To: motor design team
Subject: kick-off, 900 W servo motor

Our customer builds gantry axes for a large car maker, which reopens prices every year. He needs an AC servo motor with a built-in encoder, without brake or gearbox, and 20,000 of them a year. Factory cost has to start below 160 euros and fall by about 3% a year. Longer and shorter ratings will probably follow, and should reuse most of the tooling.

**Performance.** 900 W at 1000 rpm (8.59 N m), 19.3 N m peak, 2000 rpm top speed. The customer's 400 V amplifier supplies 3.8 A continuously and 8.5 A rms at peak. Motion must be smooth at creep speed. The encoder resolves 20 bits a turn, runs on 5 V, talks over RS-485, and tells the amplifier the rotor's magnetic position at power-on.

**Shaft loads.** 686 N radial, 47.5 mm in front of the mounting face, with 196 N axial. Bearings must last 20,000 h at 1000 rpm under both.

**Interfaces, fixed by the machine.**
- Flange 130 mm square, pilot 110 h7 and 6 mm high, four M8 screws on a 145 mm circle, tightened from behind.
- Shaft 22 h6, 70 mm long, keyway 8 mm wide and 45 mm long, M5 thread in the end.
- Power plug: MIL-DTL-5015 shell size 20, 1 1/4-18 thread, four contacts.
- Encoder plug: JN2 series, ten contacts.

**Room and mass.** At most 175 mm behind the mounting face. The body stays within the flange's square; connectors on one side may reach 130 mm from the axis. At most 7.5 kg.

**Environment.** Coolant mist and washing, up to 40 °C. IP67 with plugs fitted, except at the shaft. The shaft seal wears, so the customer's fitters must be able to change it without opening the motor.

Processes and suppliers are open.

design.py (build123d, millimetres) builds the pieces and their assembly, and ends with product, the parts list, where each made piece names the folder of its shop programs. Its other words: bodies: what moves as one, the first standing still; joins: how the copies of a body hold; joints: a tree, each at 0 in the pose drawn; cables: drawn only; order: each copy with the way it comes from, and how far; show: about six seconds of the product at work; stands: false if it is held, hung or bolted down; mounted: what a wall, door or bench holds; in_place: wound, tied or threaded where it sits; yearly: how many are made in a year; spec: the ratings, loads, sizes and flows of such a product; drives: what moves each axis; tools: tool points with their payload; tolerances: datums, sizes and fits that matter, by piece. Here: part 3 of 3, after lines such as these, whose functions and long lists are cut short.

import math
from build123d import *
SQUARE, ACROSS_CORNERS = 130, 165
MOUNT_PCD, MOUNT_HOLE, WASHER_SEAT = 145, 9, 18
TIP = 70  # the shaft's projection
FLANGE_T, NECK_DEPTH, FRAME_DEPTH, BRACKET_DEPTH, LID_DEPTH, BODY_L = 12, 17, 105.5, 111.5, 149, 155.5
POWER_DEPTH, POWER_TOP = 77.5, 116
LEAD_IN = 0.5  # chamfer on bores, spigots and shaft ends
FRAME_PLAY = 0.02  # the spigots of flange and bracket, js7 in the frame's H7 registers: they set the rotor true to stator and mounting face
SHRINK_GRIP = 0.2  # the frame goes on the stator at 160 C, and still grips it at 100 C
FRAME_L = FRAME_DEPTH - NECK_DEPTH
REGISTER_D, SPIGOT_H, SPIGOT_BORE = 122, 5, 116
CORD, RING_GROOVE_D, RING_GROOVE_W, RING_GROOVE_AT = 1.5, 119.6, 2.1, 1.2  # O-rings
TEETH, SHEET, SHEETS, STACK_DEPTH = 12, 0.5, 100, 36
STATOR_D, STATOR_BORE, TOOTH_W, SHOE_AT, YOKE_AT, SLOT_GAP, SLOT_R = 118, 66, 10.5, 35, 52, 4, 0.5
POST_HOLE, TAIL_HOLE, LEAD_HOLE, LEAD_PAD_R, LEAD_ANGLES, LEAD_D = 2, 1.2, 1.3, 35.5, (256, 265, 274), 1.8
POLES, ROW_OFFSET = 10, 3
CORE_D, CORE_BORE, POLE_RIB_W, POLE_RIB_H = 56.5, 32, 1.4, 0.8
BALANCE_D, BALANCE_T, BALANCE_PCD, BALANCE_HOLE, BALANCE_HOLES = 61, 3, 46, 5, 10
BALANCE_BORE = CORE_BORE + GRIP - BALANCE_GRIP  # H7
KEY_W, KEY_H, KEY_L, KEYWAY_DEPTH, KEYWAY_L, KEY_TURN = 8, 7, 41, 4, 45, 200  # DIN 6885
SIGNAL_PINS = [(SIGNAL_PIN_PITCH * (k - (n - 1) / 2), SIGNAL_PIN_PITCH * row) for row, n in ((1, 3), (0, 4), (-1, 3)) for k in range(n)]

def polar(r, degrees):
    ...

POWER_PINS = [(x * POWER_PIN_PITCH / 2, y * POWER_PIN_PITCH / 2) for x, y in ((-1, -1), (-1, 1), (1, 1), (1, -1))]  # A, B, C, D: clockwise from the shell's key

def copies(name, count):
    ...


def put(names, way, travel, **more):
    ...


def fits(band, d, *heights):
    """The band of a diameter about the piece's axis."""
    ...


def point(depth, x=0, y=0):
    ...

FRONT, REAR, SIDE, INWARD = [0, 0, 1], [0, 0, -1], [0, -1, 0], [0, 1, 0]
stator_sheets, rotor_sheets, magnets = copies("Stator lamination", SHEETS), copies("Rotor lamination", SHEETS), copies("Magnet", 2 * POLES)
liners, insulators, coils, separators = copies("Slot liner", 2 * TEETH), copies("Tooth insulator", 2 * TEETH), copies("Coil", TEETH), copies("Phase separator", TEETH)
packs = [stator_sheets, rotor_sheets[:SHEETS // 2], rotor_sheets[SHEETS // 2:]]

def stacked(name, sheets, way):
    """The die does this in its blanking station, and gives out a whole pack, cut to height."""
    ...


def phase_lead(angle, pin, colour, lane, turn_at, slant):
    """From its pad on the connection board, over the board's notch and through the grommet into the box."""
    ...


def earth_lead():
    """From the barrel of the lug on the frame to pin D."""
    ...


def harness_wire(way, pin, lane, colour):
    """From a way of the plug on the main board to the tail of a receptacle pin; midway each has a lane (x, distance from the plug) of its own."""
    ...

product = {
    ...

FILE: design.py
    "joins": [
        *[[a, b, "press"] for pack in packs for a, b in zip(pack, pack[1:])],  # each interlock in the next sheet's pit
        *[[sheet, "Frame-1", "press"] for sheet in stator_sheets],  # a shrink fit
        *[[sheet, "Shaft-1", "press"] for sheet in rotor_sheets],
        *[[part, coil, "glue"] for parts in (liners[:TEETH], liners[TEETH:], insulators[:TEETH], insulators[TEETH:]) for part, coil in zip(parts, coils)],
        *[[separator, liner, "glue"] for separator, liner in zip(separators, liners)],
        *[[coil, "Connection board-1", "solder"] for coil in coils],
        *[[magnet, rotor_sheets[SHEETS // 4 + SHEETS // 2 * (k // POLES)], "glue"] for k, magnet in enumerate(magnets)],
        ["Magnet band-1", "Magnet-1", "tie"],
        *[[part, "Shaft-1", "press"] for part in ("Key-1", "Front bearing inner-1", "Rear bearing inner-1", *copies("Balance ring", 2))],
        ["Coupling hub-1", "Shaft-1", "glue"],
        *[[part, "Encoder shaft-1", "glue"] for part in ("Coupling hub-2", "Code disc-1")],
        *[[part, "Encoder shaft-1", "press"] for part in copies("Encoder bearing inner", 2)],
        *[[part, "Encoder base-1", "glue"] for part in copies("Encoder bearing outer", 2)],
        ["Lead grommet-1", "Frame-1", "snap"],
        ["Shaft seal-1", "Front flange-1", "press"],
        *[[part, "Main board-1", "solder"] for part in ("LED-1", "Board link-1", "Board socket-1")],
        *[[part, "Detector board-1", "solder"] for part in ("Detector-1", "Board link-1")],
        ["Harness plug-1", "Board socket-1", "press"],
        *[[pin, "Power insert-1", "press"] for pin in copies("Power pin", 4)],
        *[[pin, "Encoder receptacle-1", "press"] for pin in copies("Encoder pin", len(SIGNAL_PINS))],
    ],
    "joints": [{"name": "shaft", "type": "hinge", "on": "frame", "moves": "rotor", "at": point(0), "axis": FRONT}],
    "drives": [{"joint": "shaft", "by": [f"Stator lamination-{SHEETS // 4}", "Magnet-1"], "rated": 8.59, "peak": 19.3, "speed": 12000, "brake": False}],
    "tools": [{"on": "Shaft-1", "at": point(-TIP), "payload_kg": 20}],  # a motor has no payload: this is its allowed thrust of 196 N
    # Motor rail: three phases, 400 V class, 3.8 A rated and 8.5 A peak, from the 1.5 kW amplifier in its cabinet: pins A, B, C (23 A),
    #   three 0.75 mm2 leads, connection board, twelve coils in star. Earth: pin D, green lead, lug, bare frame.
    # Encoder rail: 5 V, under 0.15 A, from the same amplifier: receptacle, harness (5 V, 0 V, RS-485 pair, shield), main board;
    #   3.3 V from its regulator feeds processor, amplifier, memory and transceiver; the detector takes 5 V through the board link, and regulates the LED's current.
    # There is no brake, fan, fuse or stop button: fuses, overload trip, safe torque off and dynamic braking lie with the amplifier.
    "cables": [
        *[phase_lead(*lead) for lead in zip(LEAD_ANGLES, POWER_PINS, ("red", "white", "blue"), (-9, POWER_PINS[1][0], POWER_PINS[2][0]), (9.5, 13.5, 13.5), (-35, 0, 0))],
        earth_lead(),
        # shield, RS-485 pair, 0 V and 5 V, on pins 9, 7, 3, 1 and 4
        *[harness_wire(way, SIGNAL_PINS[pin - 1], lane, colour) for way, (pin, lane, colour) in enumerate(((9, (-2, 6), "grey"), (7, (2, 8.5), "blue"), (3, (3.5, 8), "yellow"), (1, (3.5, 6), "black"), (4, (3.5, 4), "red")))],
    ],
    "order": [
        {"put": ["Front flange-1"]},
        put(["Front bearing inner-1", "Front bearing outer-1"], REAR, 25),
        put("Bearing retainer-1", REAR, 10),
        put(copies("Retainer screw", 3), REAR, 15),
        {"group": "rotor", "steps": [
            {"put": ["Shaft-1"]},
            put("Balance ring-1", REAR, 80),
            stacked("front rotor pack", packs[1], REAR),
            put("@front rotor pack", REAR, 80),
            put(magnets[:POLES], REAR, 80),
            stacked("rear rotor pack", packs[2], REAR),
            put("@rear rotor pack", REAR, 60),
            put(magnets[POLES:], REAR, 60),
            {"put": ["Magnet band-1"], "in_place": "wound"},
            put("Balance ring-2", REAR, 30),
            put(["Rear bearing inner-1", "Rear bearing outer-1"], REAR, 30),
            put("Coupling hub-1", REAR, 10),
        ]},
        put("@rotor", REAR, 100),  # pressed in, while a sleeve through the seal's seat bears the inner ring
        put("Shaft circlip-1", FRONT, 80),
        put("O-ring-1", REAR, 100),
        {"group": "stator in frame", "steps": [
            {"put": ["Frame-1"]},
            {"group": "stator", "steps": [
                stacked("stator pack", packs[0], REAR),
                {"put": ["@stator pack"]},
                put(liners[:TEETH], REAR, 60),
                put(liners[TEETH:], REAR, 60),
                put(insulators[:TEETH], FRONT, 10),
                put(insulators[TEETH:], REAR, 10),
                *[{"put": [coil], "in_place": "wound"} for coil in coils],  # on the opened chain, which is then closed round a mandrel
                put(separators, REAR, 70),
                put("Connection board-1", REAR, 10),
            ]},
            put("@stator", REAR, 85),
            put("Stator screw-1", [-1, 0, 0], 12),
            put("Lead grommet-1", SIDE, 12),
        ]},
        put("@stator in frame", REAR, 100),
        {"group": "bracket", "steps": [{"put": ["Rear bracket-1"]}, put("O-ring-2", FRONT, 15), put("Wave washer-1", FRONT, 20)]},
        put("@bracket", REAR, 25),
        put(copies("Tie bolt", 4), REAR, 115),
        put("Earth lug-1", SIDE, 10),
        put("Earth washer-1", SIDE, 10),
        put("Earth screw-1", SIDE, 12),
        put("Box gasket-1", SIDE, 10),
        put("Connector box-1", SIDE, 30),
        put(copies("Box screw", 4), SIDE, 45),
        # the four leads stand out of the shell with their pins crimped on; these click into the insert in the open
        {"group": "insert", "steps": [{"put": ["Power insert-1", *copies("Power pin", 4)]}, put("Insert O-ring-1", INWARD, 10)]},
        put("@insert", SIDE, 35),
        put("Insert circlip-1", SIDE, 25),
        put("Coupling slider-1", REAR, 10),
        {"group": "encoder", "steps": [
            {"put": ["Encoder base-1"]},
            put(["Encoder bearing outer-2", "Encoder bearing inner-2"], FRONT, 25),
            put("Encoder shaft-1", REAR, 25),
            put(["Encoder bearing outer-1", "Encoder bearing inner-1"], FRONT, 20),
            put("Coupling hub-2", FRONT, 15),
            {"group": "detector", "steps": [{"put": ["Detector board-1"]}, put("Detector-1", REAR, 5), put("Board link-1", REAR, 5)]},
            put("@detector", REAR, 20),
            put("Code disc-1", REAR, 20),  # centred under a microscope
            put(copies("Detector screw", 2), REAR, 20),  # tightened where sine and cosine are strongest
            put("LED holder-1", REAR, 20),
            put("LED-1", REAR, 10),
            {"group": "main board", "steps": [{"put": ["Main board-1"]}, put("Board socket-1", REAR, 10)]},
            put("@main board", REAR, 10),  # link and LED are soldered from above
            put(copies("Board screw", 3), REAR, 25),
        ]},
        put("@encoder", REAR, 15),  # the spindle is held by its tip at the slider's angle; at any other the base stands 2.5 proud
        # phasing: direct current from U to V holds the rotor, the base is turned to the edge of the first pole track, and what is left goes into the encoder's memory
        put(copies("Encoder screw", 2), REAR, 40),
        put("Housing O-ring-1", REAR, 45),
        put("Encoder housing-1", REAR, 45),
        put(copies("Housing screw", 4), REAR, 45),
        put("Receptacle gasket-1", SIDE, 10),
        put(["Encoder receptacle-1", *copies("Encoder pin", len(SIGNAL_PINS))], SIDE, 15),
        put(copies("Receptacle screw", 4), SIDE, 15),
        {"put": ["Harness plug-1"], "path": [[0, -4, 0], [0, 0, -12]]},
        put("Lid gasket-1", REAR, 10),
        put("Encoder lid-1", REAR, 10),
        put(copies("Lid screw", 4), REAR, 12),
        put("Shaft seal-1", FRONT, 80),
        put("Key-1", [*polar(1, KEY_TURN), 0], 10),
    ],
    "show": [
        {"move": {"shaft": 90}, "seconds": 0.7}, {"move": {"shaft": 180}, "seconds": 0.7}, {"move": {"shaft": -90}, "seconds": 1.1},
        {"move": {"shaft": 1080}, "seconds": 2.5, "steady": True}, {"move": {"shaft": 720}, "seconds": 1},
    ],
    "tolerances": {
        "Front flange": fits("js7", REGISTER_D - FRAME_PLAY, -NECK_DEPTH - RING_GROOVE_AT / 2, -NECK_DEPTH - SPIGOT_H + 2 * LEAD_IN),
        "Rear bracket": fits("js7", REGISTER_D - FRAME_PLAY, RING_GROOVE_AT / 2, SPIGOT_H - 2 * LEAD_IN),
        "Frame": fits("H7", REGISTER_D, -SPIGOT_H / 2, SPIGOT_H / 2 - FRAME_L),
        "Balance ring": fits("H7", BALANCE_BORE, BALANCE_T / 2),
        "Stator lamination": fits([-0.04, 0.07], STATOR_D + SHRINK_GRIP, SHEET / 2),
        "Rotor lamination": fits([-0.05, 0.02], CORE_BORE, SHEET / 2),
    },
    "stands": False,
    "mounted": ["Front flange-1"],
    "spec": {
        "size": [SQUARE, SQUARE / 2 + POWER_TOP, BODY_L + TIP], "grams": 6700, "volts": 400, "watts": 900, "ip": 67,  # with both plugs on, and except at the shaft
        "mates": [["Front flange-1", f"PCD {MOUNT_PCD}"], ["Connector box-1", "1-1/4-18"]],
        "loads": [{"on": "Shaft-1", "newtons": 686, "way": [1, 0, 0], "at": point(KEYWAY_L / 2 - TIP)}, {"on": "Shaft-1", "newtons": 196, "way": REAR, "at": point(-TIP)}, {"joint": "shaft", "newton_metres": 19.3}],
    },
}
